## Background
A rental firm hires out machines that copy and label discs to hospitals, courts and event crews. Its units go from van to desk every few weeks, and are run by people who have never seen one before. It wants a desktop disc duplicator with a robotic arm, which writes and prints a batch unattended.

## Goals
- Write two discs at a time, then print each in colour over its printable ring, 45 to 116 mm in diameter.
- Finish at least 45 discs from one loading.
- Let staff take up to four urgent discs without opening the machine or stopping the run.
- Spend at most 40 s per disc on handling, besides writing and printing.
- Keep hold of a disc in a power cut. Opening the loading door stops the arm and the printer.
- Let hirers change ink, remove waste ink and clean air filters without tools.

## Constraints
- At most 420 mm wide, 520 deep and 390 high, and 28 kg.
- Units are stacked in pairs: the lid carries 250 N.
- The open loading door takes a 15 N push at its free edge.
- Discs to ECMA-130: 120 mm, 15 mm bore, 1.2 mm thick, 16 g.
- Six stock ink cartridges, each 37 x 24.4 x 111 mm.
- 230 V mains through a C14 inlet, 41 W at work; USB 3.0 type B to the host.
- Offices and halls, 10 to 35 °C, some dust; safety to IEC 62368-1.
- 3,000 units a year, at a manufacturing cost of at most 800 euros.
- The maker has sheet-metal, machining and assembly shops, and suppliers for mouldings, castings, extrusions, stampings, rubber, springs, coatings, circuit boards and standard drives.

The designer's answer:

## What the batch and the hirer ask for

Forty-five discs make a pile 54 mm high. I plan for 50, or 60 mm, in pockets up to 70 mm high, since real discs vary in thickness. A disc weighs only 0.16 N, so the loads that matter come from outside: 250 N on the lid, 15 N on an open door, and hands that put things back crooked.

## Two columns round one shaft

Burners are bought half-height drives, 146 mm wide, with their own motor trays. A purpose-made drive would break the 800 euro aim. Side by side, with a 130 mm stacker next to them, they take 422 mm before any wall, and the limit is 420. So they stand one over the other at 47 mm pitch. Their trays, the print tray and a third stacker share one column; two stackers share another.

A gantry could serve both columns, but they lie 148 mm apart, so it needs a second guided axis of that length. An arm that swings 90° and slides on its own pivot shaft does the same with one shaft. Its reach is 105 mm, which leaves 45 mm between the disc's edge and the shaft's axis.

The third stacker's floor lies in the base's drop hole, 70.5 mm under the print tray. With that stacker out, discs fall through into a drawer for five, which opens while the run goes on.

## Turning and lifting the arm

A stepper straight on the shaft would move the disc 3.3 mm a step (105 mm x 1.8°), but a pocket leaves 1 mm all round. Gears of 2, 1.8 and 10:1 give 36:1, or 0.09 mm. The motor's own rotor is the main inertia: 3.7e-6 kg m² x 36² = 0.005, and I estimate 0.002 for mast and arm. Reaching 150°/s in 0.1 s takes 0.18 N m; the drive is rated at 0.4. Two pins in the base stop the sector 1° past each end.

For the lift, a screw of 8 mm lead would turn at 1,500 rpm for 200 mm/s. A 6 mm toothed belt is cheaper. The same stepper drives it through 3:1 and a 40 mm pulley turn. Arm and disc weigh about 1.6 N; the drive is rated at 10 N. With the power off, the motor's detent must hold 1.6 N x 6.4 mm / 3 = 3.4 mN m.

The arm runs in two sintered bushes on a ground 10 mm shaft. Their 0.04 mm play over 29 mm tips the disc's centre by 0.14 mm. A fork on the mast's flange stops rotation; its 0.1 mm play each side, 31.5 mm out, allows 0.33 mm either way at the disc.

## Picking up one disc, and only one

A suction cup needs a pump and a hose, and drops its disc in a power cut. I use three stainless fingers that spread in the bore. They enter 1 mm, less than one disc's thickness. The spring gives 0.255 N/mm x 8.5 mm = 2.2 N. Its 2 mm stroke moves each finger 1.5 mm, so each presses with about 1 N. At a friction of 0.2 they hold 0.6 N, nearly four times the disc's weight. The solenoid pulls 4 N against at most 2.7 N, and only to draw the fingers in.

A ribbed cone goes in first and centres the disc. A pawl below the held disc, pushed out 2.8 mm by cams on the mast's edge, shoves off a second disc that clings. A light lever on the disc tells the controller that it is there.

## Printing, and keeping the head wet

Head and tray each run on an 8 mm shaft with a 24 V motor. That motor gives 0.035 N m / 6.4 mm = 5.5 N at the belt, and the drives are rated at 5 N. The tray needs well under 1 N. The carriage needs most at its cap: its last 12 mm push a sled 1.5 mm up cam slots, so no further motor is needed. With 1.3 N for the return spring and a friction of 0.25, 5 N can press a cap on with about 10 N.

Waste ink drips into a polypropylene box with three 8 mm felts, 0.6 litres in all. No hose is fixed to it, so it slides straight out at the rear.

## A second unit on the lid, and a hand on the door

Two steel channels, 26 wide and 20 deep, lie under the lid where the upper unit's feet stand. A rear foot puts 62 N on one, 36 mm from its end: 62 x 150 x 36 / 186 = 1.8 N m. Over the bulkhead the channel is notched to 8.5 mm, with a section modulus of 54 mm³. If all that moment fell there, it would be 33 MPa. If the unit rocks on two feet it is 67 MPa, a quarter of the sheet's least tensile strength, 270 MPa.

The open disc door stops on a sliding stay, 28 mm from the hinge axis. A 15 N push at 306 mm pulls it with 160 N, so ribs tie the stay's bosses to the sill and to the lower hinge's.

## Laser for steel, moulds for plastic

At 3,000 a year, moulds pay for shapes that would otherwise need many pieces. Progressive dies for some thirty sheet pieces do not. The frame is cut and bent from 1.5 mm steel, galvanised but for the painted bulkhead, and the outer panels from 1.0 mm. Bends have an inside radius of one thickness. Clinched pins locate the bulkhead, the swing motor and the mast's upper bearing.

Front, legs and linings are flame-retardant ABS with draft and walls mostly 2.5 mm thick. Arm base, carriage and tray are glass-filled PBT, which stays stiff and true. Grip levers and gears, but for the brass pinions, are acetal, which runs dry. One compound gear serves three places and one finger plate three, which saves moulds.

## Cables that move

The swing is only 90°, so the mast's cables hang in a loop and need no slip ring. Six ink tubes loop to the head. The bought supply gives 24 V for the drives, and 12 V and 5 V for the burners. The door's switch cuts the rail that feeds arm, solenoid and printer. Two 80 mm fans and a passive vent cool the case.

## Building it and getting back in

The base takes studs, pins, drawer and legs. The mast comes complete with its arm and drops into its lower bush; then come swing gears, printer, bulkhead and upper bearing. Shelf, burner cage, supply, boards and ink column follow. Burners slide in from behind. Stackers go in before the front, which is built aside. Rear, sides and lid close the case, and the waste box goes in last. Thumb screws hold the vents and the waste cover.

## Check against the brief

- **Two at a time:** met, by two burners with a SATA cable each.
- **Printable ring:** met; the head's whole face passes both sides of the ring. With the tray fully in, the ring's front edge lies 2 mm behind the head's middle, so the front half of the nozzles prints it.
- **45 discs:** met, 50 per stacker. The third is for output only, as the arm lets go 11 mm above its floor.
- **Urgent discs:** met, five, with the third stacker out.
- **Handling:** three transfers of 5.8 s and 11 s of tray travel stay under 30 s without ramps; to be tested.
- **Power cut:** the spring holds the disc; whether the detent holds the arm is to be tested.
- **Door stop:** met for arm and printer. The burners' own trays stay live; whether the safety standard allows their 6 N peak within reach is still to be shown.
- **No tools:** met; push latches free the cartridges, thumb screws the rest.
- **Size:** met, 377 x 468 x 348 mm over the rear cable hook, within 420 x 520 x 390 mm.
- **Mass:** met, 25 kg of the 28 allowed.
- **Lid:** met for 250 N, by the stress above; an upper unit weighs 245 N, or 253 N with 50 discs, which adds under 1 MPa.
- **Door push:** to be tested; the plastic bosses are the weak link, and the pull on each must be worked out first.
- **Mains, USB, cartridges, discs:** met, by a 100-240 V supply with C14 inlet, a USB 3.0 type B socket, bays 38 x 25 mm at their narrowest and 122 mm pockets. **41 W, climate and safety standard:** to be tested.
- **Cost:** not costed. Stock burners, shared motors and gears, and cut steel serve it, but quotes must be summed against the 800 euros before release.
- **Vans and newcomers:** not shown. No transport lock for arm, tray or carriage is in the model yet; what jolts do to them without power must be worked out, and newcomers must try the machine.

Trade-offs I accept: the disc door sags about 0.7 mm in its hinge play and rides up a ramp as it shuts. The wiper is fixed, so it touches the head on every way to and from the cap. Waste ink is counted from pump turns, not sensed. The USB hub's and bridges' pin order must be checked against data sheets before boards are ordered.

design.py (build123d, millimetres) builds the pieces and their assembly, and ends with product, the parts list, where each made piece names the folder of its shop programs. Its other words: bodies: what moves as one, the first standing still; joins: how the copies of a body hold; joints: a tree, each at 0 in the pose drawn; stops: copies that meet at the end of a range; loops: pins that close a linkage; couples: gears, screws, belts and cables; followers: pushed along until they touch; springs: their two ends; cables: drawn only; order: each copy with the way it comes from, and how far; show: about six seconds of the product at work; set: formed after fitting; bends: pressed aside as the other moves; carries: the load of its use; yearly: how many are made in a year; spec: the ratings, loads, sizes and flows of such a product; drives: what moves each axis; tools: tool points with their payload. Part 1 of 5:

FILE: design.py
"""Desktop disc publisher: a lift-and-swing arm serves two burners, a printer and four stackers in one cabinet."""
import math
from collections import namedtuple
from functools import cache

from build123d import *


# Stock
FRAME_T, SKIN_T, WALL = 1.5, 1.0, 2.5  # frame steel, panel steel, moulded walls
DRAFT, SHUT_DRAFT = 0.6, 3  # walls; the edges of notches, along which the mould's halves shut
DISC_D, DISC_BORE, DISC_T = 120, 15, 1.2  # ECMA-130 disc

# Cabinet: x = 0 is its middle, y = 0 the front of the steel case
HALF_W, DEPTH, HEIGHT = 188.5, 428, 348
BASE_Z, SEAM_Z = 48, 324  # underside of the base; lower edge of the top cover
FLOOR_Z = BASE_Z + FRAME_T
CASE_Y, FRAME_Y, BULKHEAD_Y, REAR_Y = 1, 2, 224, 426
FRAME_X, RIM_Z, RIM_SCREW_Z = 183, 63, 56  # the base's upturned rim
INK_WALL_X, MID_Z, CAGE_Z, BEAM_TOP_Z = -124, 180.5, 292, 338.5
LIP_Z, LIP_X = 338.5, 163  # the top cover's tuck-in lip
BEAM_AT, BEAM_W, BEAM_Z, TOP_SCREW = 150, 26, 327, (156, 335)  # the beams that carry a second unit

# Front
FACE_Y, BACK_Y, FLAT_X = -32, -1.2, 166
BAND_Z, CHIN_Z, SEAM = 290, 68, 0.3
INK_SEAM_X, BLOCK_X, BLOCK_Z = -123, -90, 116
WINDOW = [(-89, 136, 10), (-36, 136, 10), (-36, 87, 12), (156, 87, 12), (156, 266, 12), (-89, 266, 10)]
WINDOW_EARS = [(-60, 272), (35, 272), (130, 272), (-12, 81), (122, 81), (-68, 130)]
WINDOW_EAR_Y = -20.5
PEEP = [(58, 295.5, 1.5), (154, 295.5, 1.5), (158, 311, 1.5), (58, 311, 1.5)]
BAND_BOSSES = [(22, 310), (112, 324)]
PANEL_BOSSES = [(-152, 318), (-10, 318)]
PANEL_POSTS = [(-148, 330), (-128, 300), (-10, 301)]
BAND_SEAT_Y = -12
LEDS = [*[(-107, 319 - 7.5 * k) for k in range(3)], *[(-79, 330 - 5.6 * k) for k in range(6)], (-27, 326), (-27, 319.5), (-47, 326), (-49, 319.5)]
GUIDE_POSTS, GUIDE_Y, PANEL_BOARD_Y = [(-94, 315), (-36, 306)], -14, -9
CLEAN_BUTTON, POWER_BUTTON = (-51, 304), (-134, 58)
PILLAR_POSTS = [(-106, 72), (-106, 104), (-106, 160), (-106, 276)]
CATCH_X, CATCH_Y, CATCH_Z = -108, -9, (145, 232)
INK_CATCH = (-131, 270)
DOOR_PLUNGER, DOOR_PLUNGER_Y, DOOR_PLUNGER_TRAVEL = (-114, 286.4), 16, 2
MAGNETS = [*[(CATCH_X, z) for z in CATCH_Z], INK_CATCH]
HINGE_T, HINGE_PLAY, HINGE_BORE, DOOR_SWING = 2, 0.2, 3.2, 100
DISC_HINGE, INK_HINGE = (183.5, -5.5), (-183.5, -5.5)  # so near the corners that the open doors clear stackers and cartridges
DISC_HINGE_Z, INK_HINGE_Z = (76, 315), (83.5, 275.5)
LEAF_SCREWS, LEAF_RISE, LEAF_Y = (-27, -15), 10, -12.5  # from the ink door's axis
BRACKET_SCREWS = (-40, -28)
DOOR_SCREWS, DOOR_LEAF_Y, KNUCKLE_R = (-28, -16), -4.5, 3.2  # from the disc door's axis
STAY_L, STAY_LUG, STAY_Y, STAY_Z, STAY_SCREWS = 82, (125.5, -16.5), -7.5, 62, [(x, 52.5) for x in (55, 122, 140)]
DOOR_LEAVES = [*[(*DISC_HINGE, z) for z in DISC_HINGE_Z], (*STAY_LUG, STAY_Z + HINGE_T + HINGE_PLAY)]  # the third is the stay's lug
RIB_T = 1.2  # at the crest of the disc door's ribs
DOOR_DROP, DOOR_BEVEL = 1, 2.5  # room for the disc door to hang in its hinges' play, and for both doors to turn under the lid
DOOR_SENSOR = (12, 77)  # y, z on the ink wall

# Plinth
LEG_X, LEG_Y, LEG_Z, LEG_LEAN = 184, -12, 10, 4
LEG_RELIEF = 1.2  # under the front, where the disc door swings over the leg
FEET = [(side * 152, y) for side in (1, -1) for y in (21, 390)]
LEG_SCREWS = {1: [(102, 30), (165, 56), (111, 290), (166, 368)], -1: [(-138, 56), (-165, 56), (-134, 290), (-166, 368)]}
DRAWER_X0, DRAWER_X1, DRAWER_TRAVEL = -122, 80, 200
RAIL_Y0, RAIL_Y1, RAIL_HALF, RAIL_Z = 16, 310, 75.7, 39.5
DRAWER_STOP, STOP_RIB_Z = (10, 60), 44.4  # the rib that meets it passes under stacker 3
DETENT, DETENT_Z, DETENT_BALL, DETENT_HOLE = (44.5, 285), 46.4, 3, 2.2  # a sprung ball keeps the drawer shut with 4 N
DRAWER_SENSOR, DRAWER_LEAD = (-88.5, 321), (-102, 340)
CAP_SCREWS = [(-104, 3), (62, 3)]
LOCK_AT, LOCK_BOLT, BOLT_D, LOCK_TURN = (28, 24), 18, 5.5, 24

# Arm: local +x runs from the shaft to the gripper, z = 0 is its underside
SHAFT_AT, REACH = (82, 169), 105
ARM_ANGLE, SWING, OVERRUN = 196, 90, 1
ARM_Z, LIFT = 294, 232
MIDDLE = (SHAFT_AT[0] + REACH * math.cos(math.radians(ARM_ANGLE)), SHAFT_AT[1] + REACH * math.sin(math.radians(ARM_ANGLE)))
COLUMN = (SHAFT_AT[0] + REACH * math.cos(math.radians(ARM_ANGLE + SWING)), SHAFT_AT[1] + REACH * math.sin(math.radians(ARM_ANGLE + SWING)))
NOSE_HALF, NOSE_X, NOSE_H = 23, 129, 17
HUB_HALF, HUB_X0, HUB_X1, HUB_H = 27, -15.5, 32, 31
ARM_GAP = [(HUB_X0 - 3, -16.3), (-7.8, -16.3), (-7.8, 18.8), (HUB_X0 - 3, 18.8)]  # in the cover's rear
ARM_T, SEAT_H = 2, 2.5
ARM_SCREWS = [(121, -12), (89, 17), (20, -19), (-9, -19)]
PIVOT_R, PIVOT_ANGLES, FINGER_D, FINGER_LEAD = 15, (25, 145, 265), 2.5, 65
PIN_R, PIN_D, PLATE_Z, PLATE_T, SPIDER_Z = 6, 2.4, 5.6, 2.8, 8.6
LEVER_AT, LEVER_Z, LEVER_T, TAIL_R, PLUNGER_AT = (35, -14), 3.9, 3, 21, (34, 15)
PLUNGER_Z, GRIP_STROKE, SOLENOID_X, SOLENOID_SCREWS = 8.5, 2, (-6, 24), (-1, 17)  # the stroke draws each finger in by 1.5
CONE_R, CONE_TIP, CONE_H, CONE_RIBS = 6.8, 4.1, 6, (60, 120, 180, 240, 300)  # it finds a disc that lies up to 3 mm aside
SENSE_AT, SENSE_TIP, SENSE_DROP = (47, 14.5, 6), 82, 6.5
KICK_SIDES, KICK_TAIL_Y, KICK_STROKE = (1.65, 3.45), -10.75, 2.8
CLIP_AT, CLIP_Z, CLIP_H, CLIP_GIVE = (-11, 1), 12, 8, 3
ARM_BOARD, ARM_BOARD_SCREW, ARM_BOARD_PEG = (51, 80, 1, 11.5), (54.5, 6), (67.3, 9.2)

# Mast, in the arm's frame: gears and belts
SHAFT_D, JOURNAL_D = 10, 8
WEB_X, MAST_Y0, MAST_Y1, MAST_EDGE_X = -36, -11.5, 39.5, -20
MAST_Z0, MAST_Z1 = 55, 332.5
KICK_RISE, KICK_RAMP = 78.5, 5  # from a stacker's floor to its cam: the pawl is back before it meets a stack 68 high
MODULE, PINION_TEETH, WHEEL_TEETH, SMALL_TEETH, TRANSFER_TEETH, SECTOR_TEETH = 0.6, 18, 36, 20, 30, 200
WHEEL_W, SMALL_W = 4, 5
BELT_PITCH, BELT_W, BELT_T, PULLEY_TEETH, PULLEY_D = 2, 6, 0.8, 20, 12.2  # 2 mm GT belt
PULLEY_Y, PULLEY_Z, IDLER_Z, BELT_X = CLIP_AT[1] + (PULLEY_D + BELT_T) / 2, 321, 67, -25.5
IDLER_SLOTS, BELT_SET = (13, 23), 1.5  # each belt is tensioned by its idler's plate, so far each way
SECTOR_Z, MESH_ANGLE, SECTOR_SPAN = 51, 50, (116, 222)
SECTOR_FLANKS, SWING_STOP_R = (116.3, 222.1), 50  # each flank meets a pin in the base at its end of the swing
FOOT_SCREWS, TOP_SCREWS = [(-22, 27), (-13, 8)], [(-28, 20), (-28, 30)]
STEPPER_W, STEPPER_L, STEPPER_HOLES, STEPPER_PILOT, STEPPER_SHAFT = 42, 28, 31, 22, 5  # NEMA 17
SWING_MOTOR_Z, SWING_FEET = 67.5, 33.5
STUD_D, STUD_COLLAR, STUD_SPIGOT, STAKE_D = 4, 6, 3, 4.4
SENSOR_SLOT = 6.25  # from the interrupter's seat to the middle of its slot
HOME_PEG, EYE_PEG, PEG_D = 5.5, -5.5, 1.5  # from a sensor's screw to the peg that clocks it
PILOT_D, PILOT_L = 4.2, 6  # clinched pins locate the brackets that carry the mast and its drive, guide the waste box and stop the swing

# Stackers
STACKER_Z, STACKER_H, POCKET_R = (214, 87), 70, 61
PLINTH_H, SHELF_SCREWS, SHELF_BRACKET_Y = 12, [(-35, -25), (45, -25), (5, 42)], (40, 110)
SEAT_PLAY, SHELF_SENSOR = 0.3, (8, -51)
CUP_Z, CUP_DIP, DECK_Z, DECK_SCREWS = 112, 7, 64, [(-70, 28), (-22, 28)]
HANDLE_ANGLE, HANDLE_ROOT, HANDLE_REACH, HANDLE_TOP, HANDLE_TOP_AT = 263, 52, 128, 111, 97
KEY_W, KEY_REACH, CUP_SENSOR_ANGLE = 2, 66.5, 135
WELL_D, WELL_SINK, WELL_T, WELL_TOP = DISC_D + 1, 2.5, 2, 7  # the floor of stacker 3 lies in the drop hole, so that 50 discs stay under the print tray

# The bay's dark lining: a wall at the left, and a cover before the printer
BAY_X, BAY_RIM_X, BAY_SCREWS, BAY_POSTS = -96, -104, [(80, 276), (195, 276), (145, 145)], [(55, 145)]  # y, z
COVER_R, COVER_Y, COVER_CHEEKS, COVER_ROOF = POCKET_R + 4.3, 207, (150.3, 191), (128, 132.5)
COVER_EDGES, COVER_SCREWS, COVER_POST = (BAY_X + 0.3, 49, DECK_Z - 1, 197), [(-70, 186), (25, 186)], (-20, 142)  # x, x, z, z

# Burners: half-height drives to SFF-8551
BURNER_W, BURNER_H, BURNER_L, BURNER_Y, BURNER_Z = 146, 41.3, 170, 204, (245, 198)
BURNER_HOLES, BURNER_HOLE_Z, BURNER_DISC, BURNER_STROKE = (52, 131.2), 10, 26.5, 130
CAGE_Y0, CAGE_Y1, CAGE_PLAY = 228, 380, 0.6

# Printer
CHASSIS_Z, PRINT_Z, TRAY_STROKE, CARRIAGE_STROKE = 105.5, 124, 220, 230
TRAY_SHAFT, TRAY_PULLEY_X, TRAY_PULLEY_Y, TRAY_BELT_Z = (-91.5, 116), -107.5, (168, 416), 113
TRAY_TABS, TRAY_LUGS, TRAY_LOW = (160, 424), (20.8, 57), PRINT_Z - 6.5  # it passes over a full stacker 3
HOME_X, CARRIAGE_SHAFT, BEAM_Y, BEAM_X = 130, (340, 137), 358, (-160, 180)
CARRIAGE_PULLEY_X, CARRIAGE_PULLEY_Z, CARRIAGE_BELT_Y = (-135, 167), 153.5, 344.5
HEAD_Y, HEAD_GAP, GUIDE_Z, ROD_D = 300, 1.5, 166, 8
LIP_Y, LIP_TOP, CARRIAGE_BACK = 345, 174.5, 330.5
STRIP_Y, STRIP_Z, STRIP_H, STRIP_T, STRIP_SCREW_Y = 337, 160, 6, 0.15, 343  # the encoder strip that times the drops
READER_Y, READER_SCREWS = 333, [(side * 9.5, 166) for side in (1, -1)]  # its sensor, on the carriage's back
MOTOR_D, MOTOR_L, MOTOR_HOLES = 28, 48, 16
WASTE, WASTE_INLET = (-80, 150, 300, 415, 75.5), (92, 404)
HATCH, HATCH_SCREWS = (-83.5, 153.5, 80.5), [(-89, 70), (159, 70)]  # x, x, z: the waste box is drawn out through it
SUCTION_AT, PAN_SCREWS = (140, 398), [(-52, -20), (0, -46)]

# Ink column
INK_X, INK_Z, INK_PITCH, INK_COUNT = -147, 100.5, 29, 6
HOLDER_Y, PUMP_Z, PUMP_AT, AIR_X = 118, 269.5, (-149, 78), -136
HOLDER_BACK, LATCH_X, LATCH_PUSH, LATCH_EJECT = 110, -159, 1.5, 6
CHIP_Z, KEY_Z, KEY_PITCH = 9.2, -8, 5  # from a cartridge's middle
INK_BOARD = (-166, -132, 122, 172, 290)  # x, x, y, y, z
INK_POSTS = [(-161, 127), (-137, 167)]
INK_LEVELS = [INK_Z + k * INK_PITCH for k in reversed(range(INK_COUNT))]

# Rear
FAN_X, FAN_Z, FAN_W, FAN_HOLES, VENT_W = (33, -125), 239, 80, 71.5, 92  # 80 mm fans
WIDE_VENT, ACCESS, SUPPLY = (-86, 58, 82, 184), (65, 173, 92, 172), (87, 173, 286)
USB_AT, HOOK_AT = (49, 314), (-2, 303)
MAIN_BOARD, BRIDGE_BOARD = (78, 180, 268, 420, 300), (-75, 66, 352, 423, 306)  # x, x, y, y, z
BOARD_T, BOARD_INSET = 1.6, 6
MAIN_POSTS = [(x, y) for x in (MAIN_BOARD[0] + BOARD_INSET, MAIN_BOARD[1] - BOARD_INSET) for y in (MAIN_BOARD[2] + BOARD_INSET, (MAIN_BOARD[2] + MAIN_BOARD[3]) / 2, MAIN_BOARD[3] - BOARD_INSET)]
BRIDGE_POSTS = [(x, y) for x in (BRIDGE_BOARD[0] + BOARD_INSET, BRIDGE_BOARD[1] - BOARD_INSET + 2) for y in (BRIDGE_BOARD[2] + BOARD_INSET, BRIDGE_BOARD[3] - 12)]
MAIN_SOCKETS = {"mast": (104, 278), "door": (124, 278), "swing sensor": (135, 278), "swing motor": (146, 278), "stations": (161, 278), "supply": (90, 293), "head": (90, 318), "carriage motor": (90, 358),
                "suction pump": (90, 373), "fan 1": (90, 383), "bridge": (90, 398), "panel": (106, 294), "ink": (106, 316), "tray motor": (106, 340), "fan 2": (106, 408)}
CLIP_HOLE, MAST_CLIP, LOOP_CLIP, TUBE_CLIP, HEAD_CLIP = 4.8, (-2, 207), (94.5, 216), (-40, 150), (30, 240)  # clips at the ends of the moving loops
POWER_LEAD, MAST_LEAD = (POWER_BUTTON[0] - 11, POWER_BUTTON[1]), (24, 200)  # cable holes
BRIDGE_SOCKETS = {"main": (48, 378), "burner 1": (-46, 360), "burner 2": (-14, 360)}
INK_SOCKETS = {"main": (-153, 166), "air pump": (-144, 127), "power switch": (-161, 152), "ink door": (-161, 140), "chips": (-138, 148)}
PANEL_SOCKET, ARM_SOCKETS, PLUG_H = (-65, 322), [(61, 6.2), (67.3, 4.3)], 8
RISER_X, RISER_Y, REAR_RISER, HEAD_RISER = 166, 250, (77, 392), (79, 250)  # cable ways
RISERS = [(RISER_X, RISER_Y), (-RISER_X, RISER_Y), REAR_RISER, HEAD_RISER]
BULKHEAD_HOLES, SATA_HOLES = [(-108, 312), (-152, 312), (161, 304)], [(BRIDGE_SOCKETS[f"burner {n}"][0], 390) for n in (1, 2)]
CABLE_SLOT, BULKHEAD_SLOTS, SHELF_SLOTS = (14, 36, 6), [(-147.5, 150), (94.5, 245)], [(73, 305), (73, 370)]  # width, length, corner
ACCESS_SCREWS, EARTH_AT, NUT_HOLE = [(x, ACCESS[3] - 12) for x in (ACCESS[0] + 6, ACCESS[1] - 6)], (120, 262), 4.2
THUMB_SCREWS = [*[(x, FAN_Z + 56) for x in FAN_X], (WIDE_VENT[0] + 7, WIDE_VENT[3] - 9), (WIDE_VENT[1] - 7, WIDE_VENT[3] - 9)]


def polar(r, angle, about=(0, 0)):
    return (about[0] + r * math.cos(math.radians(angle)), about[1] + r * math.sin(math.radians(angle)))


def centres(a, b):
    """Centre distance of two gears with these tooth counts."""
    return MODULE * (a + b) / 2


SWING_GEAR_2 = polar(centres(SECTOR_TEETH, SMALL_TEETH), MESH_ANGLE, SHAFT_AT)
SWING_GEAR_1 = polar(centres(WHEEL_TEETH, SMALL_TEETH), 90, SWING_GEAR_2)
SWING_MOTOR = polar(centres(WHEEL_TEETH, PINION_TEETH), 90, SWING_GEAR_1)
LIFT_GEAR_ANGLE, LIFT_MOTOR_ANGLE = -34, -100
LIFT_GEAR = polar(centres(TRANSFER_TEETH, SMALL_TEETH), LIFT_GEAR_ANGLE, (PULLEY_Y, PULLEY_Z))
LIFT_MOTOR = polar(centres(WHEEL_TEETH, PINION_TEETH), LIFT_MOTOR_ANGLE, LIFT_GEAR)
GRIP_AT = (REACH, 0)
PIVOTS = [polar(PIVOT_R, a, GRIP_AT) for a in PIVOT_ANGLES]
FINGERS = [polar((DISC_BORE - FINGER_D) / 2, a + FINGER_LEAD, GRIP_AT) for a in PIVOT_ANGLES]
TAIL_ANGLE = math.degrees(math.atan2(LEVER_AT[1], LEVER_AT[0] - REACH))
TAIL_AT = polar(TAIL_R, TAIL_ANGLE, GRIP_AT)
MAST = Location((*SHAFT_AT, 0), (0, 0, ARM_ANGLE))
ARM = MAST * Location((0, 0, ARM_Z))
TRAY = Location((MIDDLE[0], MIDDLE[1] + TRAY_STROKE, 0))
CARRIAGE = Location((HOME_X, 0, 0))
SWING_SENSOR = polar(28, ARM_ANGLE + 90, SHAFT_AT)
LIFT_SENSOR = (-29, ARM_Z + 1)
CUP_SENSOR = polar(POCKET_R + 13, CUP_SENSOR_ANGLE, MIDDLE)
BULKHEAD_PILOTS = [(side * 170, BULKHEAD_Y - 7.5) for side in (1, -1)]
SWING_PILOTS = [(SWING_MOTOR[0] + side * (SWING_FEET + 1), SWING_MOTOR[1] + 13) for side in (1, -1)]
SHAFT_PILOTS = [(SHAFT_AT[0] + side * 38, BULKHEAD_Y + 9) for side in (1, -1)]
WASTE_GUIDES = [*[(x, y) for x in (WASTE[0] - 2.9, WASTE[1] + 2.9) for y in (340, 400)], *[(x, WASTE[2] - 2.7) for x in (-40, 130)]]
SWING_STOPS = [polar(SWING_STOP_R, ARM_ANGLE + end + flank + side * (OVERRUN + math.degrees(math.asin(PILOT_D / 2 / SWING_STOP_R))), SHAFT_AT) for end, flank, side in zip((0, SWING), SECTOR_FLANKS, (-1, 1))]
BASE_PILOTS = BULKHEAD_PILOTS + SWING_PILOTS + WASTE_GUIDES + SWING_STOPS


# ---------------------------------------------------------------- Features
# Outlines are lists of corners (u, v) or (u, v, radius). Along x they lie in (y, z), along y in (x, z), along z in (x, y).
CUT, KEEP = Mode.SUBTRACT, Mode.INTERSECT


def across(axis, at):
    return {"x": Plane((at, 0, 0), (0, 1, 0), (1, 0, 0)), "y": Plane((0, at, 0), (1, 0, 0), (0, -1, 0)), "z": Plane((0, 0, at))}[axis]


def rect(u0, u1, v0, v1, r=0):
    return [(u0, v0, r), (u1, v0, r), (u1, v1, r), (u0, v1, r)]


def about(centre, w, h, r=0):
    return rect(centre[0] - w / 2, centre[0] + w / 2, centre[1] - h / 2, centre[1] + h / 2, r)


def bar(a, b, w):
    """A bar with round ends about a and b."""
    angle = math.degrees(math.atan2(b[1] - a[1], b[0] - a[0]))
    return [(*polar(w / math.sqrt(2), angle + turn, end), w / 2) for end, turn in ((a, 135), (a, 225), (b, -45), (b, 45))]


def wedge(a, b, wide, narrow):
    """A bar with square ends that narrows from a to b."""
    angle = math.degrees(math.atan2(b[1] - a[1], b[0] - a[0]))
    return [polar(w / 2, angle + turn, end) for end, w, turn in ((a, wide, 90), (a, wide, -90), (b, narrow, -90), (b, narrow, 90))]


def flipped(corners, side=-1, middle=0):
    return [(middle + side * c[0], *c[1:]) for c in corners]


def bend_at(a, b, c):
    """Unit directions into and out of corner b, and the sine of its turn to the left."""
    into, out = (Vector(*b[:2]) - Vector(*a[:2])).normalized(), (Vector(*c[:2]) - Vector(*b[:2])).normalized()
    return into, out, into.cross(out).Z


def inset(corners, by):
    """The outline with every edge moved inward."""
    ring = list(zip([corners[-1], *corners[:-1]], corners, [*corners[1:], corners[0]]))
    way = math.copysign(1, sum(b[0] * c[1] - c[0] * b[1] for _, b, c in ring))
    moved = []
    for a, b, c in ring:
        into, out, turn = bend_at(a, b, c)
        shift = Vector(0, 0, way * by).cross(into + out) / (1 + into.dot(out))
        r = b[2] if len(b) > 2 else 0
        moved.append((b[0] + shift.X, b[1] + shift.Y, max(r - math.copysign(1, turn * way) * by, 0.2) if r else 0))
    return moved


def sketch(corners, plane=Plane.XY):
    rounds = []
    for a, b, c in zip([corners[-1], *corners[:-1]], corners, [*corners[1:], corners[0]]):
        into, out, _ = bend_at(a, b, c)
        r, tip, half = b[2] if len(b) > 2 else 0, Vector(*b[:2]), math.radians(into.get_angle(out)) / 2
        crown = tip + (out - into).normalized() * r * (1 / math.cos(half) - 1) if r else None
        rounds.append((tip - into * r * math.tan(half), crown, tip + out * r * math.tan(half)))
    with BuildSketch(plane) as outline:
        with BuildLine():
            for (start, crown, end), following in zip(rounds, [*rounds[1:], rounds[0]]):
                if crown is not None:
                    ThreePointArc(start, crown, end)
                if (following[0] - end).length > 1e-5:
                    Line(end, following[0])
        make_face()
    return outline.sketch


def lofted(first, last, start, end, axis="z", mode=Mode.ADD):
    return loft([sketch(first, across(axis, start)), sketch(last, across(axis, end))], ruled=True, mode=mode)


def pad(corners, start, end, axis="z", draft=0, mode=Mode.ADD):
    """An extrusion from start to end, which narrows toward its end by the draft."""
    if draft:
        return lofted(corners, inset(corners, abs(end - start) * math.tan(math.radians(draft))), start, end, axis, mode)
    return extrude(sketch(corners, across(axis, start)), amount=end - start, dir=[float(axis == k) for k in "xyz"], mode=mode)


def posts(spots, d, start, end, axis="z", draft=0, mode=Mode.ADD):
    """Round bosses or holes, d across at their start."""
    length, plane = abs(end - start), across(axis, start)
    way = Vector(*[math.copysign(axis == k, end - start) for k in "xyz"])
    with Locations(*[Plane(plane.from_local_coords(spot[:2]), z_dir=way).location for spot in spots]):
        if draft:
            Cone(d / 2, d / 2 - length * math.tan(math.radians(draft)), length, align=(Align.CENTER, Align.CENTER, Align.MIN), mode=mode)
        else:
            Cylinder(d / 2, length, align=(Align.CENTER, Align.CENTER, Align.MIN), mode=mode)


def holes(spots, d, start, end, axis="z", draft=0):
    posts(spots, d, start, end, axis, draft, CUT)


def root_radii(part, level, axis="z", r=1.2):
    """Rounds the corners where walls, ribs and bosses stand on a floor."""
    on_floor = lambda edge: all(abs(tuple(edge @ s)["xyz".index(axis)] - level) < 0.001 for s in (0, 0.3, 1))
    fillet([edge for edge in part.edges() if on_floor(edge)], r)


def pocket(corners, rim, floor, axis="z", draft=1, r=1.2):
    """A drafted pocket with a radius round its floor."""
    with BuildPart() as tool:
        pad(corners, rim, floor, axis, draft)
        root_radii(tool, floor, axis, r)
    add(tool.part, mode=CUT)


def tub(corners, rim, floor, axis="z", wall=WALL, draft=1):
    """A drafted shell that is open at its rim."""
    pad(corners, rim, floor, axis, draft)
    pad(inset(corners, wall), rim, floor + math.copysign(wall, rim - floor), axis, draft, CUT)


def strip(line, start, end, axis, t=FRAME_T):
    """Bent sheet along the axis. The line is one face; the metal lies to its left, or with -t to its right. Inside radii are one thickness."""
    near, far = [], []
    for k, b in enumerate(line):
        a = line[k - 1] if k else (2 * b[0] - line[1][0], 2 * b[1] - line[1][1])
        c = line[k + 1] if k < len(line) - 1 else (2 * b[0] - a[0], 2 * b[1] - a[1])
        into, out, turn = bend_at(a, b, c)
        shift = Vector(0, 0, t).cross(into + out) / (1 + into.dot(out))
        radii = (0, 0) if abs(turn) < 1e-6 else (2 * abs(t), abs(t)) if turn * t > 0 else (abs(t), 2 * abs(t))
        near.append((*b, radii[0]))
        far.append((b[0] + shift.X, b[1] + shift.Y, radii[1]))
    pad(near + far[::-1], start, end, axis)


def turned(profile):
    """A solid of revolution about z from (radius, z) corners."""
    revolve(sketch(profile, Plane.XZ), Axis.Z)


def tooth_ring(teeth, span=None, backlash=0.06):
    """Involute teeth of 20 degrees, one on +x; with a span of angles, a sector."""
    pitch = MODULE * teeth / 2
    base, tip, root = pitch * math.cos(math.radians(20)), pitch + MODULE, pitch - 1.25 * MODULE
    involute = lambda r: math.tan(a := math.acos(min(base / r, 1))) - a
    half = lambda r: math.degrees((math.pi * MODULE / 2 - backlash) / (2 * pitch) + involute(pitch) - involute(r))
    low, step = max(base, root), 360 / teeth
    angles = [k * step for k in (range(math.ceil(span[0] / step), int(span[1] / step) + 1) if span else range(teeth))]
    with BuildSketch() as ring:
        with BuildLine():
            for a in angles:
                for side in (-1, 1):
                    ThreePointArc(*[polar(r, a + side * half(r)) for r in (low, (low + tip) / 2, tip)])
                    if low > root:
                        Line(polar(root, a + side * half(low)), polar(low, a + side * half(low)))
                Line(polar(tip, a - half(tip)), polar(tip, a + half(tip)))
                if not span or a != angles[-1]:
                    Line(polar(root, a + half(low)), polar(root, a + step - half(low)))
            if span:
                Polyline(polar(root, angles[-1] + half(low)), (0, 0), polar(root, angles[0] - half(low)))
        make_face()
    return ring.sketch


def gear(teeth, start, end, span=None):
    extrude(across("z", start) * tooth_ring(teeth, span), amount=end - start, dir=(0, 0, 1))


def belt_teeth(start, end):
    """A pulley for the 2 mm GT belt."""
    posts([(0, 0)], PULLEY_D, start, end)
    holes([polar(PULLEY_D / 2 - 0.15, 360 * k / PULLEY_TEETH) for k in range(PULLEY_TEETH)], 1.2, start, end)


def belt_slot(centre, side, teeth, start, end, axis, upright=False):
    """A slot for a straight run of belt, with grooves for its teeth on one side. The belt lies along the outline's first way, or upright along its second."""
    spot = lambda along, off: (centre[0] + off, centre[1] + along) if upright else (centre[0] + along, centre[1] + off)
    with BuildPart() as slot:
        pad([spot(along * teeth * BELT_PITCH / 2, off * BELT_T / 2) for along, off in ((-1, -1), (1, -1), (1, 1), (-1, 1))], start, end, axis)
        posts([spot((k - (teeth - 1) / 2) * BELT_PITCH, side * (BELT_T / 2 + 0.15)) for k in range(teeth)], 1.2, start, end, axis)
    return slot.part


def running_bore(length):
    """A moulded bore on a stud, which widens from its middle to both ends."""
    for end in (0, length):
        holes([(0, 0)], STUD_D + 0.12, length / 2, end, draft=-DRAFT)
        holes([(0, 0)], STUD_D + 0.9, end, abs(end - 0.45), draft=45)


def stud_holes(spots, back, face, axis="z"):
    """Holes for staked studs, countersunk from the sheet's back."""
    holes(spots, STUD_SPIGOT, back, face, axis)
    holes(spots, STAKE_D, back, back + math.copysign((STAKE_D - STUD_SPIGOT) / 2, face - back), axis, 45)


def pilot_holes(spots, start, end):
    """A hole and a slot along x, for two pilot pins."""
    (x, y), d = spots[1], PILOT_D + 0.1
    holes(spots[:1], d, start, end)
    pad(bar((x - 0.5, y), (x + 0.5, y), d), start, end, mode=CUT)


def peg_holes(peg, *sensors):
    with Locations(*[place * Pos(peg, 0, 0) for place in sensors]):
        Cylinder(PEG_D / 2 + 0.05, WALL, align=(Align.CENTER, Align.CENTER, Align.MAX), mode=CUT)


def pointing(spot, way):
    """The place of a screw or pin whose shank points along way."""
    return Plane(spot, z_dir=-Vector(way)).location


# ---------------------------------------------------------------- Screws
# Machine screws in motors, solenoid and head carry a thread-locking patch.
# size, the way it points, where its head bears, the pieces it passes, the piece it bites into, the frame of these
Fixing = namedtuple("Fixing", "screw way spots passes bites frame", defaults=[Location()])
SCREWS = {"Sheet screw": ("TAPPING", 2.9, 6.5), "Plastic screw": ("TAPPING", 2.9, 9.5), "Long screw": ("TAPPING", 2.9, 13), "Small screw": ("TAPPING", 2.2, 6.5), "Fan screw": ("TAPPING", 4.8, 9.5),
          "Unit screw": ("ISO7045", 3, 5), "Board screw": ("ISO7045", 3, 6), "Motor screw": ("ISO7045", 2.5, 5)}
CLEARANCE = {2.2: 2.6, 2.5: 2.9, 2.9: 3.4, 3: 3.4, 4.8: 5.3}
UP, DOWN, RIGHT, LEFT, REAR, FRONT = (0, 0, 1), (0, 0, -1), (1, 0, 0), (-1, 0, 0), (0, 1, 0), (0, -1, 0)


def on_x(x, spots):
    return [(x, *s) for s in spots]


def on_y(y, spots):
    return [(s[0], y, s[1]) for s in spots]


def on_z(z, spots):
    return [(*s, z) for s in spots]


def diagonal(centre, side=1):
    return [(centre[0] + k * STEPPER_HOLES / 2, centre[1] - side * k * STEPPER_HOLES / 2) for k in (1, -1)]


def ink_hinge_holes(offsets, rise):
    """The ink door's upper hinge hangs upside down."""
    return [(INK_HINGE[0] - dx, z + way * rise) for z, way in zip(INK_HINGE_Z, (1, -1)) for dx in offsets]


SHELF_DROP = PLINTH_H + WALL  # from a stacker's floor to its steel bracket
BURNER_SCREWS = [(BURNER_Y + dy, z + BURNER_HOLE_Z) for z in BURNER_Z for dy in BURNER_HOLES]
CAGE_X = (MIDDLE[0] - BURNER_W / 2 - FRAME_T, MIDDLE[0] + BURNER_W / 2 + CAGE_PLAY + FRAME_T)  # the burners are drawn against its left wall
FIXINGS = {
    "legs": Fixing("Sheet screw", UP, on_z(BASE_Z - WALL, LEG_SCREWS[1] + LEG_SCREWS[-1]), "Leg", "Base plate"),
    "feet": Fixing("Plastic screw", UP, on_z(LEG_Z - 3, FEET), "", "Leg"),
    "drawer rails": Fixing("Sheet screw", UP, on_z(BASE_Z - SKIN_T, [(MIDDLE[0] + s * (RAIL_HALF + 9), y) for s in (1, -1) for y in (RAIL_Y0 + 24, RAIL_Y1 - 24)]), "Drawer rail", "Base plate"),
    "drawer cap": Fixing("Plastic screw", DOWN, on_z(43.5, CAP_SCREWS), "Drawer cap", "Drawer"),
    "drawer stop": Fixing("Plastic screw", DOWN, on_z(FLOOR_Z, [DRAWER_STOP]), "", "Base plate"),
    "swing motor": Fixing("Unit screw", UP, on_z(SWING_MOTOR_Z - FRAME_T, diagonal(SWING_MOTOR)), "Swing bracket", ""),
    "swing bracket": Fixing("Sheet screw", DOWN, on_z(FLOOR_Z + FRAME_T, [(SWING_MOTOR[0] + s * (SWING_FEET + 1), SWING_MOTOR[1]) for s in (1, -1)]), "Swing bracket", "Base plate"),
    "swing sensor": Fixing("Small screw", UP, on_z(BASE_Z, [SWING_SENSOR]), "Base plate", ""),
    "drawer sensor": Fixing("Small screw", DOWN, on_z(FLOOR_Z, [DRAWER_SENSOR]), "Base plate", ""),
    "cup sensor": Fixing("Small screw", UP, on_z(BASE_Z, [CUP_SENSOR]), "Base plate", ""),
    "ink door sensor": Fixing("Small screw", LEFT, on_x(INK_WALL_X + FRAME_T, [DOOR_SENSOR]), "Ink wall", ""),
    **{f"stacker {n} sensor": Fixing("Small screw", UP, on_z(z - SHELF_DROP, [SHELF_SENSOR]), "", "", Pos(*COLUMN)) for n, z in enumerate(STACKER_Z, 1)},
    "waste lid": Fixing("Plastic screw", DOWN, on_z(WASTE[4] + 2, [(WASTE[0] + 25, 357), (WASTE[1] - 45, 357)]), "Waste lid", "Waste box"),
    "printer right": Fixing("Sheet screw", LEFT, on_x(FRAME_X, [(y, RIM_SCREW_Z) for y in (262, 395)]), "Base plate", "Printer chassis"),
    "printer left": Fixing("Sheet screw", RIGHT, on_x(-FRAME_X, [(y, RIM_SCREW_Z) for y in (262, 395)]), "Base plate", "Printer chassis"),
    "tray rail": Fixing("Sheet screw", DOWN, on_z(CHASSIS_Z + FRAME_T, [(30, 245), (30, 288)]), "Tray rail", "Printer chassis"),
    "tray motor": Fixing("Motor screw", DOWN, on_z(CHASSIS_Z, [(TRAY_PULLEY_X + s * MOTOR_HOLES / 2, TRAY_PULLEY_Y[0]) for s in (1, -1)]), "Printer chassis", ""),
    "tray idler": Fixing("Sheet screw", UP, on_z(CHASSIS_Z - 2 * FRAME_T, [(TRAY_PULLEY_X, TRAY_PULLEY_Y[1] - d) for d in IDLER_SLOTS]), "", "Printer chassis"),
    "beam": Fixing("Sheet screw", DOWN, on_z(CHASSIS_Z + FRAME_T, [(x, BEAM_Y + 9) for x in (-154, 62, 168)]), "Carriage beam", "Printer chassis"),
    "carriage motor": Fixing("Motor screw", REAR, on_y(BEAM_Y, [(CARRIAGE_PULLEY_X[0], CARRIAGE_PULLEY_Z + s * MOTOR_HOLES / 2) for s in (1, -1)]), "Carriage beam", ""),
    "carriage idler": Fixing("Sheet screw", FRONT, on_y(BEAM_Y + 2 * FRAME_T, [(CARRIAGE_PULLEY_X[1] - d, CARRIAGE_PULLEY_Z) for d in IDLER_SLOTS]), "", "Carriage beam"),
    "head": Fixing("Board screw", FRONT, on_y(CARRIAGE_BACK, [(-20, 155), (20, 155)]), "Carriage", "", CARRIAGE),
    "strip sensor": Fixing("Small screw", FRONT, on_y(READER_Y + 2, READER_SCREWS), "", "Carriage", CARRIAGE),
    **{f"strip {name}": Fixing("Small screw", way, [(x - way[0] * STRIP_T, STRIP_SCREW_Y, STRIP_Z)], "", "Carriage beam") for name, x, way in zip(("left", "right"), BEAM_X, (RIGHT, LEFT))},
    "drip pan": Fixing("Sheet screw", DOWN, on_z(CHASSIS_Z + 2, [(HOME_X + x, HEAD_Y + y) for x, y in PAN_SCREWS]), "", "Printer chassis"),
    "suction pump": Fixing("Sheet screw", DOWN, on_z(CHASSIS_Z + 2, [(SUCTION_AT[0] + s * 25, SUCTION_AT[1]) for s in (1, -1)]), "", "Printer chassis"),
    "sector": Fixing("Sheet screw", UP, on_z(MAST_Z0 - WALL, FOOT_SCREWS), "Sector gear", "Mast", MAST),
    "mast top": Fixing("Sheet screw", DOWN, on_z(MAST_Z1 + FRAME_T, TOP_SCREWS), "Mast top plate", "Mast", MAST),
    "idler plate": Fixing("Sheet screw", LEFT, on_x(WEB_X + FRAME_T, [(PULLEY_Y, IDLER_Z + d) for d in IDLER_SLOTS]), "", "Mast", MAST),
    "lift motor": Fixing("Unit screw", LEFT, on_x(WEB_X, diagonal(LIFT_MOTOR)), "Mast", "", MAST),
    "lift sensor": Fixing("Small screw", FRONT, on_y(MAST_Y1, [LIFT_SENSOR]), "Mast", "", MAST),
    "arm cover": Fixing("Small screw", UP, on_z(0, ARM_SCREWS), "Arm base", "", ARM),
    "solenoid": Fixing("Motor screw", UP, on_z(0, [(x, PLUNGER_AT[1]) for x in SOLENOID_SCREWS]), "Arm base", "", ARM),
    "arm board": Fixing("Small screw", DOWN, on_z(7, [ARM_BOARD_SCREW]), "Arm board", "Arm base", ARM),
    "bulkhead": Fixing("Sheet screw", DOWN, on_z(FLOOR_Z + FRAME_T, [(x, BULKHEAD_Y - 7.5) for x in (-158, 158)]), "Bulkhead", "Base plate"),
    "shaft bracket": Fixing("Sheet screw", DOWN, on_z(BEAM_TOP_Z + FRAME_T, [(SHAFT_AT[0] + s * 15, BULKHEAD_Y + 9) for s in (1, -1)]), "Shaft bracket", "Bulkhead"),
    "middle shelf": Fixing("Sheet screw", REAR, on_y(BULKHEAD_Y, [(x, MID_Z - 9) for x in (-160, -20, 168)]), "Bulkhead", "Middle shelf"),
    "ink wall foot": Fixing("Sheet screw", DOWN, on_z(FLOOR_Z + FRAME_T, [(INK_WALL_X + 9, y) for y in (40, 130)]), "Ink wall", "Base plate"),
    "ink wall rear": Fixing("Sheet screw", REAR, on_y(BULKHEAD_Y - FRAME_T, [(INK_WALL_X - 8, z) for z in (110, 300)]), "Ink wall", "Bulkhead"),
    "ink wall front": Fixing("Sheet screw", FRONT, on_y(FRAME_Y + 2 * FRAME_T, [(INK_WALL_X + 9, z) for z in (128, 252)]), "Ink wall", "Front frame"),
    "bay wall": Fixing("Sheet screw", LEFT, on_x(INK_WALL_X + FRAME_T + 2, BAY_SCREWS), "Bay wall", "Ink wall"),
    "printer cover": Fixing("Sheet screw", REAR, on_y(BULKHEAD_Y - 2, COVER_SCREWS), "Printer cover", "Bulkhead"),
    "holder bracket": Fixing("Sheet screw", LEFT, on_x(INK_WALL_X + FRAME_T, [(HOLDER_Y + 10, z) for z in (115, 240)]), "Ink wall", "Holder bracket"),
    "ink holder": Fixing("Plastic screw", FRONT, on_y(HOLDER_Y + FRAME_T, [(INK_X - 12, z - INK_PITCH / 2) for z in INK_LEVELS[::2]]), "Holder bracket", "Ink holder"),
    "air pump": Fixing("Plastic screw", DOWN, on_z(PUMP_Z + 4, [(PUMP_AT[0], PUMP_AT[1] + s * 27) for s in (1, -1)]), "Pump case", "Holder bracket"),
    "ink board": Fixing("Plastic screw", DOWN, on_z(INK_BOARD[4] + BOARD_T, INK_POSTS), "Ink board", "Pump case"),
    "door switch": Fixing("Small screw", RIGHT, on_x(INK_WALL_X, [(26, 294), (35.5, 294)]), "Ink wall", ""),
    **{f"{name} upright {part}": Fixing("Sheet screw", (-side, 0, 0), on_x(side * (FRAME_X + FRAME_T), spots), "Upright", piece) for name, side in (("right", 1), ("left", -1))
       for part, piece, spots in (("foot", "Base plate", [(y, RIM_SCREW_Z) for y in (30, 200)]), ("rear", "Bulkhead", [(BULKHEAD_Y + 9, z) for z in (130, 305)]), ("front", "Front frame", [(FRAME_Y + 9, z) for z in (110, 305)]))},
    **{f"stacker {n} bracket": Fixing("Sheet screw", LEFT, on_x(FRAME_X + FRAME_T, [(y, z - SHELF_DROP + 7.5) for y in SHELF_BRACKET_Y]), "Upright", "") for n, z in enumerate(STACKER_Z, 1)},
    "upper shelf": Fixing("Board screw", DOWN, on_z(STACKER_Z[0] - PLINTH_H, [(COLUMN[0] + x, COLUMN[1] + y) for x, y in SHELF_SCREWS]), "", ""),
    "lower shelf": Fixing("Board screw", DOWN, on_z(STACKER_Z[1] - PLINTH_H, [(COLUMN[0] + x, COLUMN[1] + y) for x, y in SHELF_SCREWS]), "", ""),
    "deck": Fixing("Sheet screw", DOWN, on_z(FLOOR_Z + WALL, DECK_SCREWS), "Deck", "Base plate"),
    "burners right": Fixing("Unit screw", LEFT, on_x(CAGE_X[1], BURNER_SCREWS[::2]), "Burner cage", ""),  # the supply hides the rear holes
    "burners left": Fixing("Unit screw", RIGHT, on_x(CAGE_X[0], BURNER_SCREWS), "Burner cage", ""),
    "cage": Fixing("Sheet screw", DOWN, on_z(MID_Z + FRAME_T, [(x, y) for x in (CAGE_X[1] + 8, CAGE_X[0] - 8) for y in (242, 368)]), "Burner cage", "Middle shelf"),
    "board shelf": Fixing("Sheet screw", DOWN, on_z(CAGE_Z + FRAME_T, [(x, y) for x in (-78, 40) for y in (275, 340)]), "Board shelf", "Burner cage"),
    "main board": Fixing("Board screw", DOWN, on_z(MAIN_BOARD[4] + BOARD_T, MAIN_POSTS), "Main board", ""),
    "bridge board": Fixing("Board screw", DOWN, on_z(BRIDGE_BOARD[4] + BOARD_T, BRIDGE_POSTS), "Bridge board", ""),
    "rear foot": Fixing("Sheet screw", FRONT, on_y(REAR_Y + SKIN_T, [(x, RIM_SCREW_Z) for x in (169, -110, -165)]), "Rear panel", "Base plate"),
    "rear middle": Fixing("Sheet screw", FRONT, on_y(REAR_Y + SKIN_T, [(x, MID_Z + 8) for x in FAN_X]), "Rear panel", "Middle shelf"),
    "rear top": Fixing("Sheet screw", FRONT, on_y(REAR_Y + SKIN_T, [(USB_AT[0] + s * 23, USB_AT[1]) for s in (1, -1)]), "Rear panel", "Board shelf"),
    "supply": Fixing("Unit screw", FRONT, on_y(REAR_Y + SKIN_T, [(SUPPLY[0] + 5, 196), (SUPPLY[0] + 5, 279), (SUPPLY[1] - 5, 286)]), "Rear panel", ""),
    "fans": Fixing("Fan screw", FRONT, on_y(REAR_Y + SKIN_T, [(x + s * FAN_HOLES / 2, FAN_Z + s * FAN_HOLES / 2) for x in FAN_X for s in (1, -1)]), "Rear panel", ""),
    "access cover": Fixing("Unit screw", FRONT, on_y(DEPTH, ACCESS_SCREWS), "Access cover", ""),
    "earth": Fixing("Unit screw", DOWN, on_z(MID_Z + 0.8, [EARTH_AT]), "", ""),
    "sides below": Fixing("Sheet screw", UP, on_z(BASE_Z - SKIN_T, [(s * 174, y) for s in (1, -1) for y in (110, 310)]), "Side panel", "Base plate"),
    "sides front": Fixing("Sheet screw", DOWN, on_z(SEAM_Z, [(s * 174, FRAME_Y + 10) for s in (1, -1)]), "Side panel", "Front frame"),
    "sides middle": Fixing("Sheet screw", DOWN, on_z(SEAM_Z, [(s * 174, BULKHEAD_Y + 10) for s in (1, -1)]), "Side panel", "Bulkhead"),
    "sides rear": Fixing("Sheet screw", FRONT, on_y(DEPTH, [(s * 181, z) for s in (1, -1) for z in (80, 305)]), "Side panel", "Rear panel"),
    "top": Fixing("Sheet screw", FRONT, on_y(DEPTH, [(s * TOP_SCREW[0], TOP_SCREW[1]) for s in (1, -1)]), "Top cover, Rear panel", ""),
    "window": Fixing("Plastic screw", FRONT, on_y(WINDOW_EAR_Y + 2.2, WINDOW_EARS), "Window", "Disc door"),
    "band": Fixing("Plastic screw", FRONT, on_y(BAND_SEAT_Y + WALL, BAND_BOSSES), "Disc door", "Door band"),
    "control panel": Fixing("Plastic screw", FRONT, on_y(BAND_SEAT_Y + WALL, PANEL_BOSSES), "Panel frame", "Control panel"),
    "panel board": Fixing("Long screw", FRONT, on_y(PANEL_BOARD_Y + BOARD_T, GUIDE_POSTS), "Light guide, Panel board", "Control panel"),
    "panel frame": Fixing("Plastic screw", FRONT, on_y(FRAME_Y + FRAME_T, PANEL_POSTS), "Front frame", "Panel frame"),
    "pillar": Fixing("Plastic screw", FRONT, on_y(FRAME_Y + FRAME_T, [(x + 4, z) for x, z in PILLAR_POSTS]), "Front frame", "Front pillar"),
    "power switch": Fixing("Small screw", FRONT, on_y(FRAME_Y + FRAME_T, [POWER_BUTTON]), "Front frame", ""),
    "disc door leaves": Fixing("Plastic screw", FRONT, [(x + dx, y + DOOR_LEAF_Y + HINGE_T, z + LEAF_RISE) for x, y, z in DOOR_LEAVES for dx in DOOR_SCREWS], "", "Disc door"),
    "ink door leaves": Fixing("Plastic screw", FRONT, on_y(INK_HINGE[1] + LEAF_Y + HINGE_T, ink_hinge_holes(LEAF_SCREWS, LEAF_RISE)), "", "Ink door"),
    "disc door brackets": Fixing("Sheet screw", FRONT, on_y(FRAME_Y + FRAME_T, [(DISC_HINGE[0] + dx, z - LEAF_RISE) for z in DISC_HINGE_Z for dx in DOOR_SCREWS]), "Front frame", ""),
    "stay rail": Fixing("Sheet screw", FRONT, on_y(FRAME_Y + FRAME_T, STAY_SCREWS), "Front frame", "Stay rail"),
    "ink door brackets": Fixing("Sheet screw", FRONT, on_y(FRAME_Y + FRAME_T, ink_hinge_holes(BRACKET_SCREWS, -LEAF_RISE)), "Front frame", ""),
    "disc door strikers": Fixing("Sheet screw", FRONT, on_y(CATCH_Y - 2.4, [(CATCH_X, z) for z in CATCH_Z]), "", "Disc door"),
    "ink door striker": Fixing("Sheet screw", FRONT, on_y(CATCH_Y - 2.4, [INK_CATCH]), "", "Ink door"),
}
PILOT = {2.2: 1.75, 2.9: 2.3}


def screw_holes(piece):
    """Clearance and pilot holes of every screw that passes or bites this piece."""
    for f in FIXINGS.values():
        _, d, length = SCREWS[f.screw]
        if piece == f.bites or piece in f.passes.split(", "):
            with Locations(*[pointing(spot, f.way) for spot in f.spots]):
                Cylinder((PILOT[d] if piece == f.bites else CLEARANCE[d]) / 2, length + 0.8, align=(Align.CENTER, Align.CENTER, Align.MAX), mode=CUT)


# ---------------------------------------------------------------- Front: doors, band and pillar are cut from one skin
PLAN = [(HALF_W + 0.2, 12), (HALF_W - 0.4, -23, 14), (FLAT_X, FACE_Y, 12)]
SIDE = [(12, HEIGHT + 3.6), (-17, 343.5, 6), (-37.6, BAND_Z - 20), (-37.6, CHIN_Z + 12.2), (-23, BASE_Z + 0.4, 3), (12, BASE_Z - 0.2)]
BAND = [(-10, BAND_Z + 0.6), (167.5, BAND_Z + 0.6, 7), (182.5, 333, 60), (183, 360), (-10, 360)]
CORNER_POST = [(12, 90), (-58, 90), (-58, BASE_Z + 1), SIDE[-1]]  # both corners run straight down, past the chin's bevel
CHIN_END = Plane((171, -23, BASE_Z), z_dir=(1, 1.3, 0.8))
CHIN_SEAM = [(-168, CHIN_Z), (-183, 30)]  # between the chin and the ink door's foot
AHEAD = FACE_Y - 4


@cache
def skin(depth=0):
    """The front's outer body, or what lies that deep under it."""
    with BuildPart() as body:
        pad(inset(CORNER_POST, depth), 100, 200, "x")
        split(bisect_by=CHIN_END.offset(depth))
        mirror(about=Plane.YZ)
        pad(inset(SIDE, depth), -200, 200, "x")
        pad(inset(PLAN + flipped(PLAN)[::-1], depth), 0, 400, mode=KEEP)
    return body.part


def under(depth, outline, start=BACK_Y, draft=DRAFT):
    """What lies deeper than depth under the skin, inside an outline, forward of start."""
    with BuildPart() as body:
        pad(outline, start, AHEAD, "y", draft)
        add(skin(depth), mode=KEEP)
    return body.part


def crust(depth, outline, draft=0, top=0):
    """The layer from top down to depth under the skin, inside an outline; with top None it stands proud."""
    with BuildPart() as body:
        pad(outline, 0, AHEAD, "y", draft)
        pad(rect(-200, 200, BACK_Y, 5), 0, 400, mode=CUT)
        if top is not None:
            add(skin(top), mode=KEEP)
        add(skin(depth), mode=CUT)
    return body.part


def skin_bosses(spots, d, end, depth=1.2):
    """Bosses that stand back from inside the skin's wall to y = end, where they are d across."""
    with BuildPart() as bosses:
        posts(spots, d, end, AHEAD, "y", -DRAFT)
        add(skin(depth), mode=KEEP)
    add(bosses.part)

def band_seat(outline, side, spots, drop=0):
    """The hollow shell with a sunk seat for the navy band, and cups for the band's bosses."""
    band = flipped(BAND, side)
    with BuildPart() as room:
        add(under(WALL, inset(outline, WALL), start=0))
        with BuildPart(mode=CUT):
            pad(inset(band, -WALL), 0, AHEAD, "y", -DRAFT)
            add(Pos(0, 2.1, -2.1) * skin(WALL), mode=CUT)
    add(under(0, outline))
    add(room.part, mode=CUT)
    skin_bosses(spots, 11, BAND_SEAT_Y + WALL, WALL + 1)
    add(crust(WALL, band, -DRAFT, None), mode=CUT)
    pad(rect(-6, 6, LIP_Z - 2.5, LIP_Z + SKIN_T + 0.4 + drop), 0, -8, "y", SHUT_DRAFT, CUT)  # the panel frame holds the top cover's lip down; the door passes over it
    holes(spots, 6.3, BAND_SEAT_Y, AHEAD, "y", -DRAFT)


def knuckle_rooms(axis, levels):
    side = math.copysign(1, axis[0])
    for z in levels:
        pad(flipped(rect(0, KNUCKLE_R + 0.4, z - 5.5, z + 5.5), side, axis[0]), BACK_Y, axis[1] - KNUCKLE_R - 1, "y", DRAFT, CUT)


def lid_bevel(side):
    """A door's top corner turns in under the top cover's edge"""
    x, z = HALF_W + 1, HEIGHT + 1
    pad(flipped([(HALF_W - DOOR_BEVEL - 1, z), (x, z), (x, HEIGHT - DOOR_BEVEL - 1)], side), BACK_Y, AHEAD, "y", -DRAFT, CUT)


def band_plate(side, spots):
    outline = flipped([(SEAM, BAND[0][1]), *BAND[1:-1], (SEAM, 360)], side)
    add(crust(WALL, inset(outline, 0.15), DRAFT))
    skin_bosses(spots, 6, BAND_SEAT_Y)


def sill_ribs():
    """The open door bears on its lower hinge and the stay's lug: ribs seat both leaves, and tie their bosses to the sill and to each other"""
    leaf, lug = [[(x + dx, z + LEAF_RISE) for dx in DOOR_SCREWS] for x, _, z in DOOR_LEAVES[::2]]
    leaf_y, lug_y, bracket_y = DISC_HINGE[1] + DOOR_LEAF_Y, STAY_LUG[1] + DOOR_LEAF_Y, DISC_HINGE[1] - 10
    with BuildPart() as ribs:
        for bosses, seat in ((leaf, leaf_y), (lug, lug_y)):
            for x, z in bosses:
                add(under(1.2, rect(x - RIB_T / 2, x + RIB_T / 2, BASE_Z + 2, z + 5), seat, -0.5))
        for boss in (lug[1], leaf[0]):
            add(under(1.2, wedge(boss, WINDOW_EARS[4], RIB_T, RIB_T), lug_y - 0.5, -0.5))
        pad([(leaf_y, DISC_HINGE_Z[0] + 2 * HINGE_T), (bracket_y, DISC_HINGE_Z[0]), (bracket_y, BASE_Z), (leaf_y, BASE_Z)], 0, HALF_W, "x", mode=CUT)  # clears the hinge's bracket
    return ribs.part


def make_disc_door():
    outline = [(INK_SEAM_X + SEAM, BLOCK_Z + SEAM), (BLOCK_X + SEAM, BLOCK_Z + SEAM), (BLOCK_X + SEAM, 30), (200, 30), (200, 365),
               (SEAM, 365), (SEAM, BAND_Z), (INK_SEAM_X + SEAM, BAND_Z)]
    with BuildPart() as door:
        band_seat(outline, 1, BAND_BOSSES, DOOR_DROP)
        pad(WINDOW, FACE_Y + WALL + 0.2, AHEAD, "y", -1, CUT)
        pad(inset(PEEP, 1), -20, AHEAD, "y", -1, CUT)
        skin_bosses(WINDOW_EARS, 6, WINDOW_EAR_Y)
        for x, y, z in DOOR_LEAVES:  # two bosses and a web for each leaf
            depth, (x0, x1) = WALL + 1 if z > BAND_Z else 1.2, [x + dx for dx in DOOR_SCREWS]
            skin_bosses([(x0, z + LEAF_RISE), (x1, z + LEAF_RISE)], 6, y + DOOR_LEAF_Y, depth)
            add(under(depth, rect(x0, x1, z + LEAF_RISE - 0.6, z + LEAF_RISE + 0.6), y + DOOR_LEAF_Y - 0.5, -0.5))
        add(sill_ribs())
        knuckle_rooms(DISC_HINGE, DISC_HINGE_Z)
        lid_bevel(1)
        skin_bosses([(CATCH_X, z) for z in CATCH_Z], 6, CATCH_Y - 2.4)
        pad(about((DOOR_PLUNGER[0], 283), 2.2, 10), FACE_Y + 1, DOOR_PLUNGER_Y, "y", 0.5)  # presses the door switch
        pad(rect(INK_SEAM_X + 1.5, DOOR_PLUNGER[0] + 6, 282, 284), FACE_Y + 1, BACK_Y - 2, "y", 0.5)
        screw_holes("Disc door")
    return door.part


def make_door_band():
    with BuildPart() as band:
        band_plate(1, BAND_BOSSES)
        pad(PEEP, -20, AHEAD, "y", mode=CUT)
        add(under(1.2, inset(PEEP, -2.9), -20, 0), mode=CUT)
        screw_holes("Door band")
    return band.part


def make_band_window():
    with BuildPart() as pane:
        add(crust(WALL, inset(PEEP, 0.15), top=0.3))
        add(crust(WALL, inset(PEEP, -2.35), top=1.2))
    return pane.part


def make_window():
    """Smoked pane with the finger trough that the door is pulled by."""
    trough, back, t = rect(-85.5, -67, 141, 261, 8), WINDOW_EAR_Y + 2.2, 2.2
    with BuildPart() as pane:
        pad(inset(WINDOW, 0.1), back, FACE_Y + 0.5, "y", 1)
        for x, z in WINDOW_EARS:
            pad(about((x, z), 12, 15, 3), back, WINDOW_EAR_Y, "y")
        pocket(inset(WINDOW, 0.1 + t), back, FACE_Y + 0.5 + t, "y")
        pad(inset(trough, -t), FACE_Y + 1.5, back + 1, "y", 6)
        pad(trough, FACE_Y, back + 1 - t, "y", 6, CUT)
        screw_holes("Window")
    return pane.part


def make_panel_frame():
    """It lies behind the band, and leaves room for the ink door's horn to turn."""
    low = BAND_Z + SEAM + 0.1
    outline = [(-165, low, 6), (-SEAM, low), (-SEAM, 365), (-177, 365), (-176.5, 322)]
    with BuildPart() as frame:
        band_seat(outline, -1, PANEL_BOSSES)
        skin_bosses(PANEL_POSTS, 6, FRAME_Y, WALL + 1)
        pad(rect(-118, -19, 296.5, 335, 3), -10, AHEAD, "y", -1, CUT)
        screw_holes("Panel frame")
    return frame.part


def make_control_panel():
    label = [(-157, 294.5, 5), (-10, 294.5, 4), (-10, 339.5, 4), (-170, 339.5, 4)]
    with BuildPart() as panel:
        band_plate(-1, PANEL_BOSSES)
        add(crust(0.3, label, top=None), mode=CUT)
        pad(rect(-190, -177, 335, 360), 0, INK_HINGE[1] - 1.5, "y", 3, CUT)  # the ink door's horn turns into this notch
        skin_bosses(GUIDE_POSTS, 6, GUIDE_Y)
        holes(LEDS, 2.6, GUIDE_Y, AHEAD, "y")
        holes([CLEAN_BUTTON], 8.6, GUIDE_Y, AHEAD, "y")
        screw_holes("Control panel")
    return panel.part


def make_light_guide():
    with BuildPart() as guide:
        posts(LEDS, 2.5, GUIDE_Y + 1, AHEAD, "y", DRAFT)
        add(skin(0.3), mode=KEEP)
        pad(rect(-112, -22, 298.5, 333.5, 2), GUIDE_Y, GUIDE_Y + 2, "y")
        posts(GUIDE_POSTS, 6.5, GUIDE_Y + 2, PANEL_BOARD_Y, "y")
        pad(about(CLEAN_BUTTON, 11, 16, 1), GUIDE_Y, GUIDE_Y + 2, "y", mode=CUT)
        screw_holes("Light guide")
    return guide.part


def button_socket(depth):
    """Cores a button out from behind, with a socket for the switch's stem at the mouth."""
    holes([(0, 0)], 3.6, 0, 2.5)
    posts([polar(2.05, 45 + 90 * k) for k in range(4)], 0.8, 0, 2.5)  # crush ribs
    holes([(0, 0)], 3.2, 2.5, depth, draft=DRAFT)


def make_cleaning_button():
    with BuildPart() as button:
        posts([(0, 0)], 8.2, 0, 14.5, draft=DRAFT)
        fillet(button.edges().sort_by(Axis.Z)[-1], 1)
        pad(about((0, 0), 10.4, 2), 0, 9.8, draft=DRAFT)  # ears keep it behind the panel
        button_socket(12.5)
    return button.part


def make_power_button():
    with BuildPart() as button:
        pad(about((0, 0), 13, 11, 1.5), 0, 22, draft=DRAFT)
        fillet(button.faces().sort_by(Axis.Z)[-1].edges(), 0.8)
        pad(about((0, 0), 16, 2), 0, 16.4, draft=DRAFT)  # ears keep it behind the chin
        button_socket(20)
        for side in (1, -1):
            pad(about((side * 4.1, 0), 1.8, 8), 0, 20, draft=0.5, mode=CUT)
    return button.part


def make_ink_door():
    """It takes in the whole left corner: a horn rises beside the band, and a foot runs down beside the chin."""
    band, ((x0, z0), (x1, z1)) = flipped(inset(BAND, -2 * SEAM))[1:4], CHIN_SEAM
    outline = [(-200, z1), (x1 - SEAM, z1), (x0 - SEAM, z0 + SEAM), (INK_SEAM_X - SEAM, CHIN_Z + SEAM), (INK_SEAM_X - SEAM, BAND_Z), *band, (-200, band[-1][1])]
    grip = [(-138, 86, 4), (-115, 86), (-115, 113), (-138, 113, 4)]
    with BuildPart() as door:
        add(under(0, outline))
        with BuildPart(mode=CUT):
            add(under(WALL, inset(outline, WALL), start=0))
            pad(rect(-200, -170, 318, 365), AHEAD, 0, "y", 1, CUT)
            with BuildPart():  # the horn's tip has thinner walls
                add(under(1.6, inset(outline, 1.6), start=0))
                pad(rect(-200, -170, 316, 342), 0, AHEAD, "y", 1, KEEP)
            pad(inset(grip, -WALL), FACE_Y, FACE_Y + 8 + WALL, "y", 8, CUT)
        pad(grip, FACE_Y, FACE_Y + 8, "y", 8, CUT)
        knuckle_rooms(INK_HINGE, INK_HINGE_Z)
        lid_bevel(-1)
        skin_bosses(ink_hinge_holes(LEAF_SCREWS, LEAF_RISE), 6, INK_HINGE[1] + LEAF_Y)
        pad(about((INK_WALL_X - 5.3, DOOR_SENSOR[1]), 5, 2.2), FACE_Y + 1.5, FRAME_Y - 1.5, "y", 0.5)  # the sensor sees this rib's end
        pad(about((INK_SEAM_X - 4, DOOR_SENSOR[1]), 4, 1.6), FACE_Y + 1.5, BACK_Y - 2, "y", 0.5)
        skin_bosses([INK_CATCH], 6, CATCH_Y - 2.4)
        screw_holes("Ink door")
    return door.part
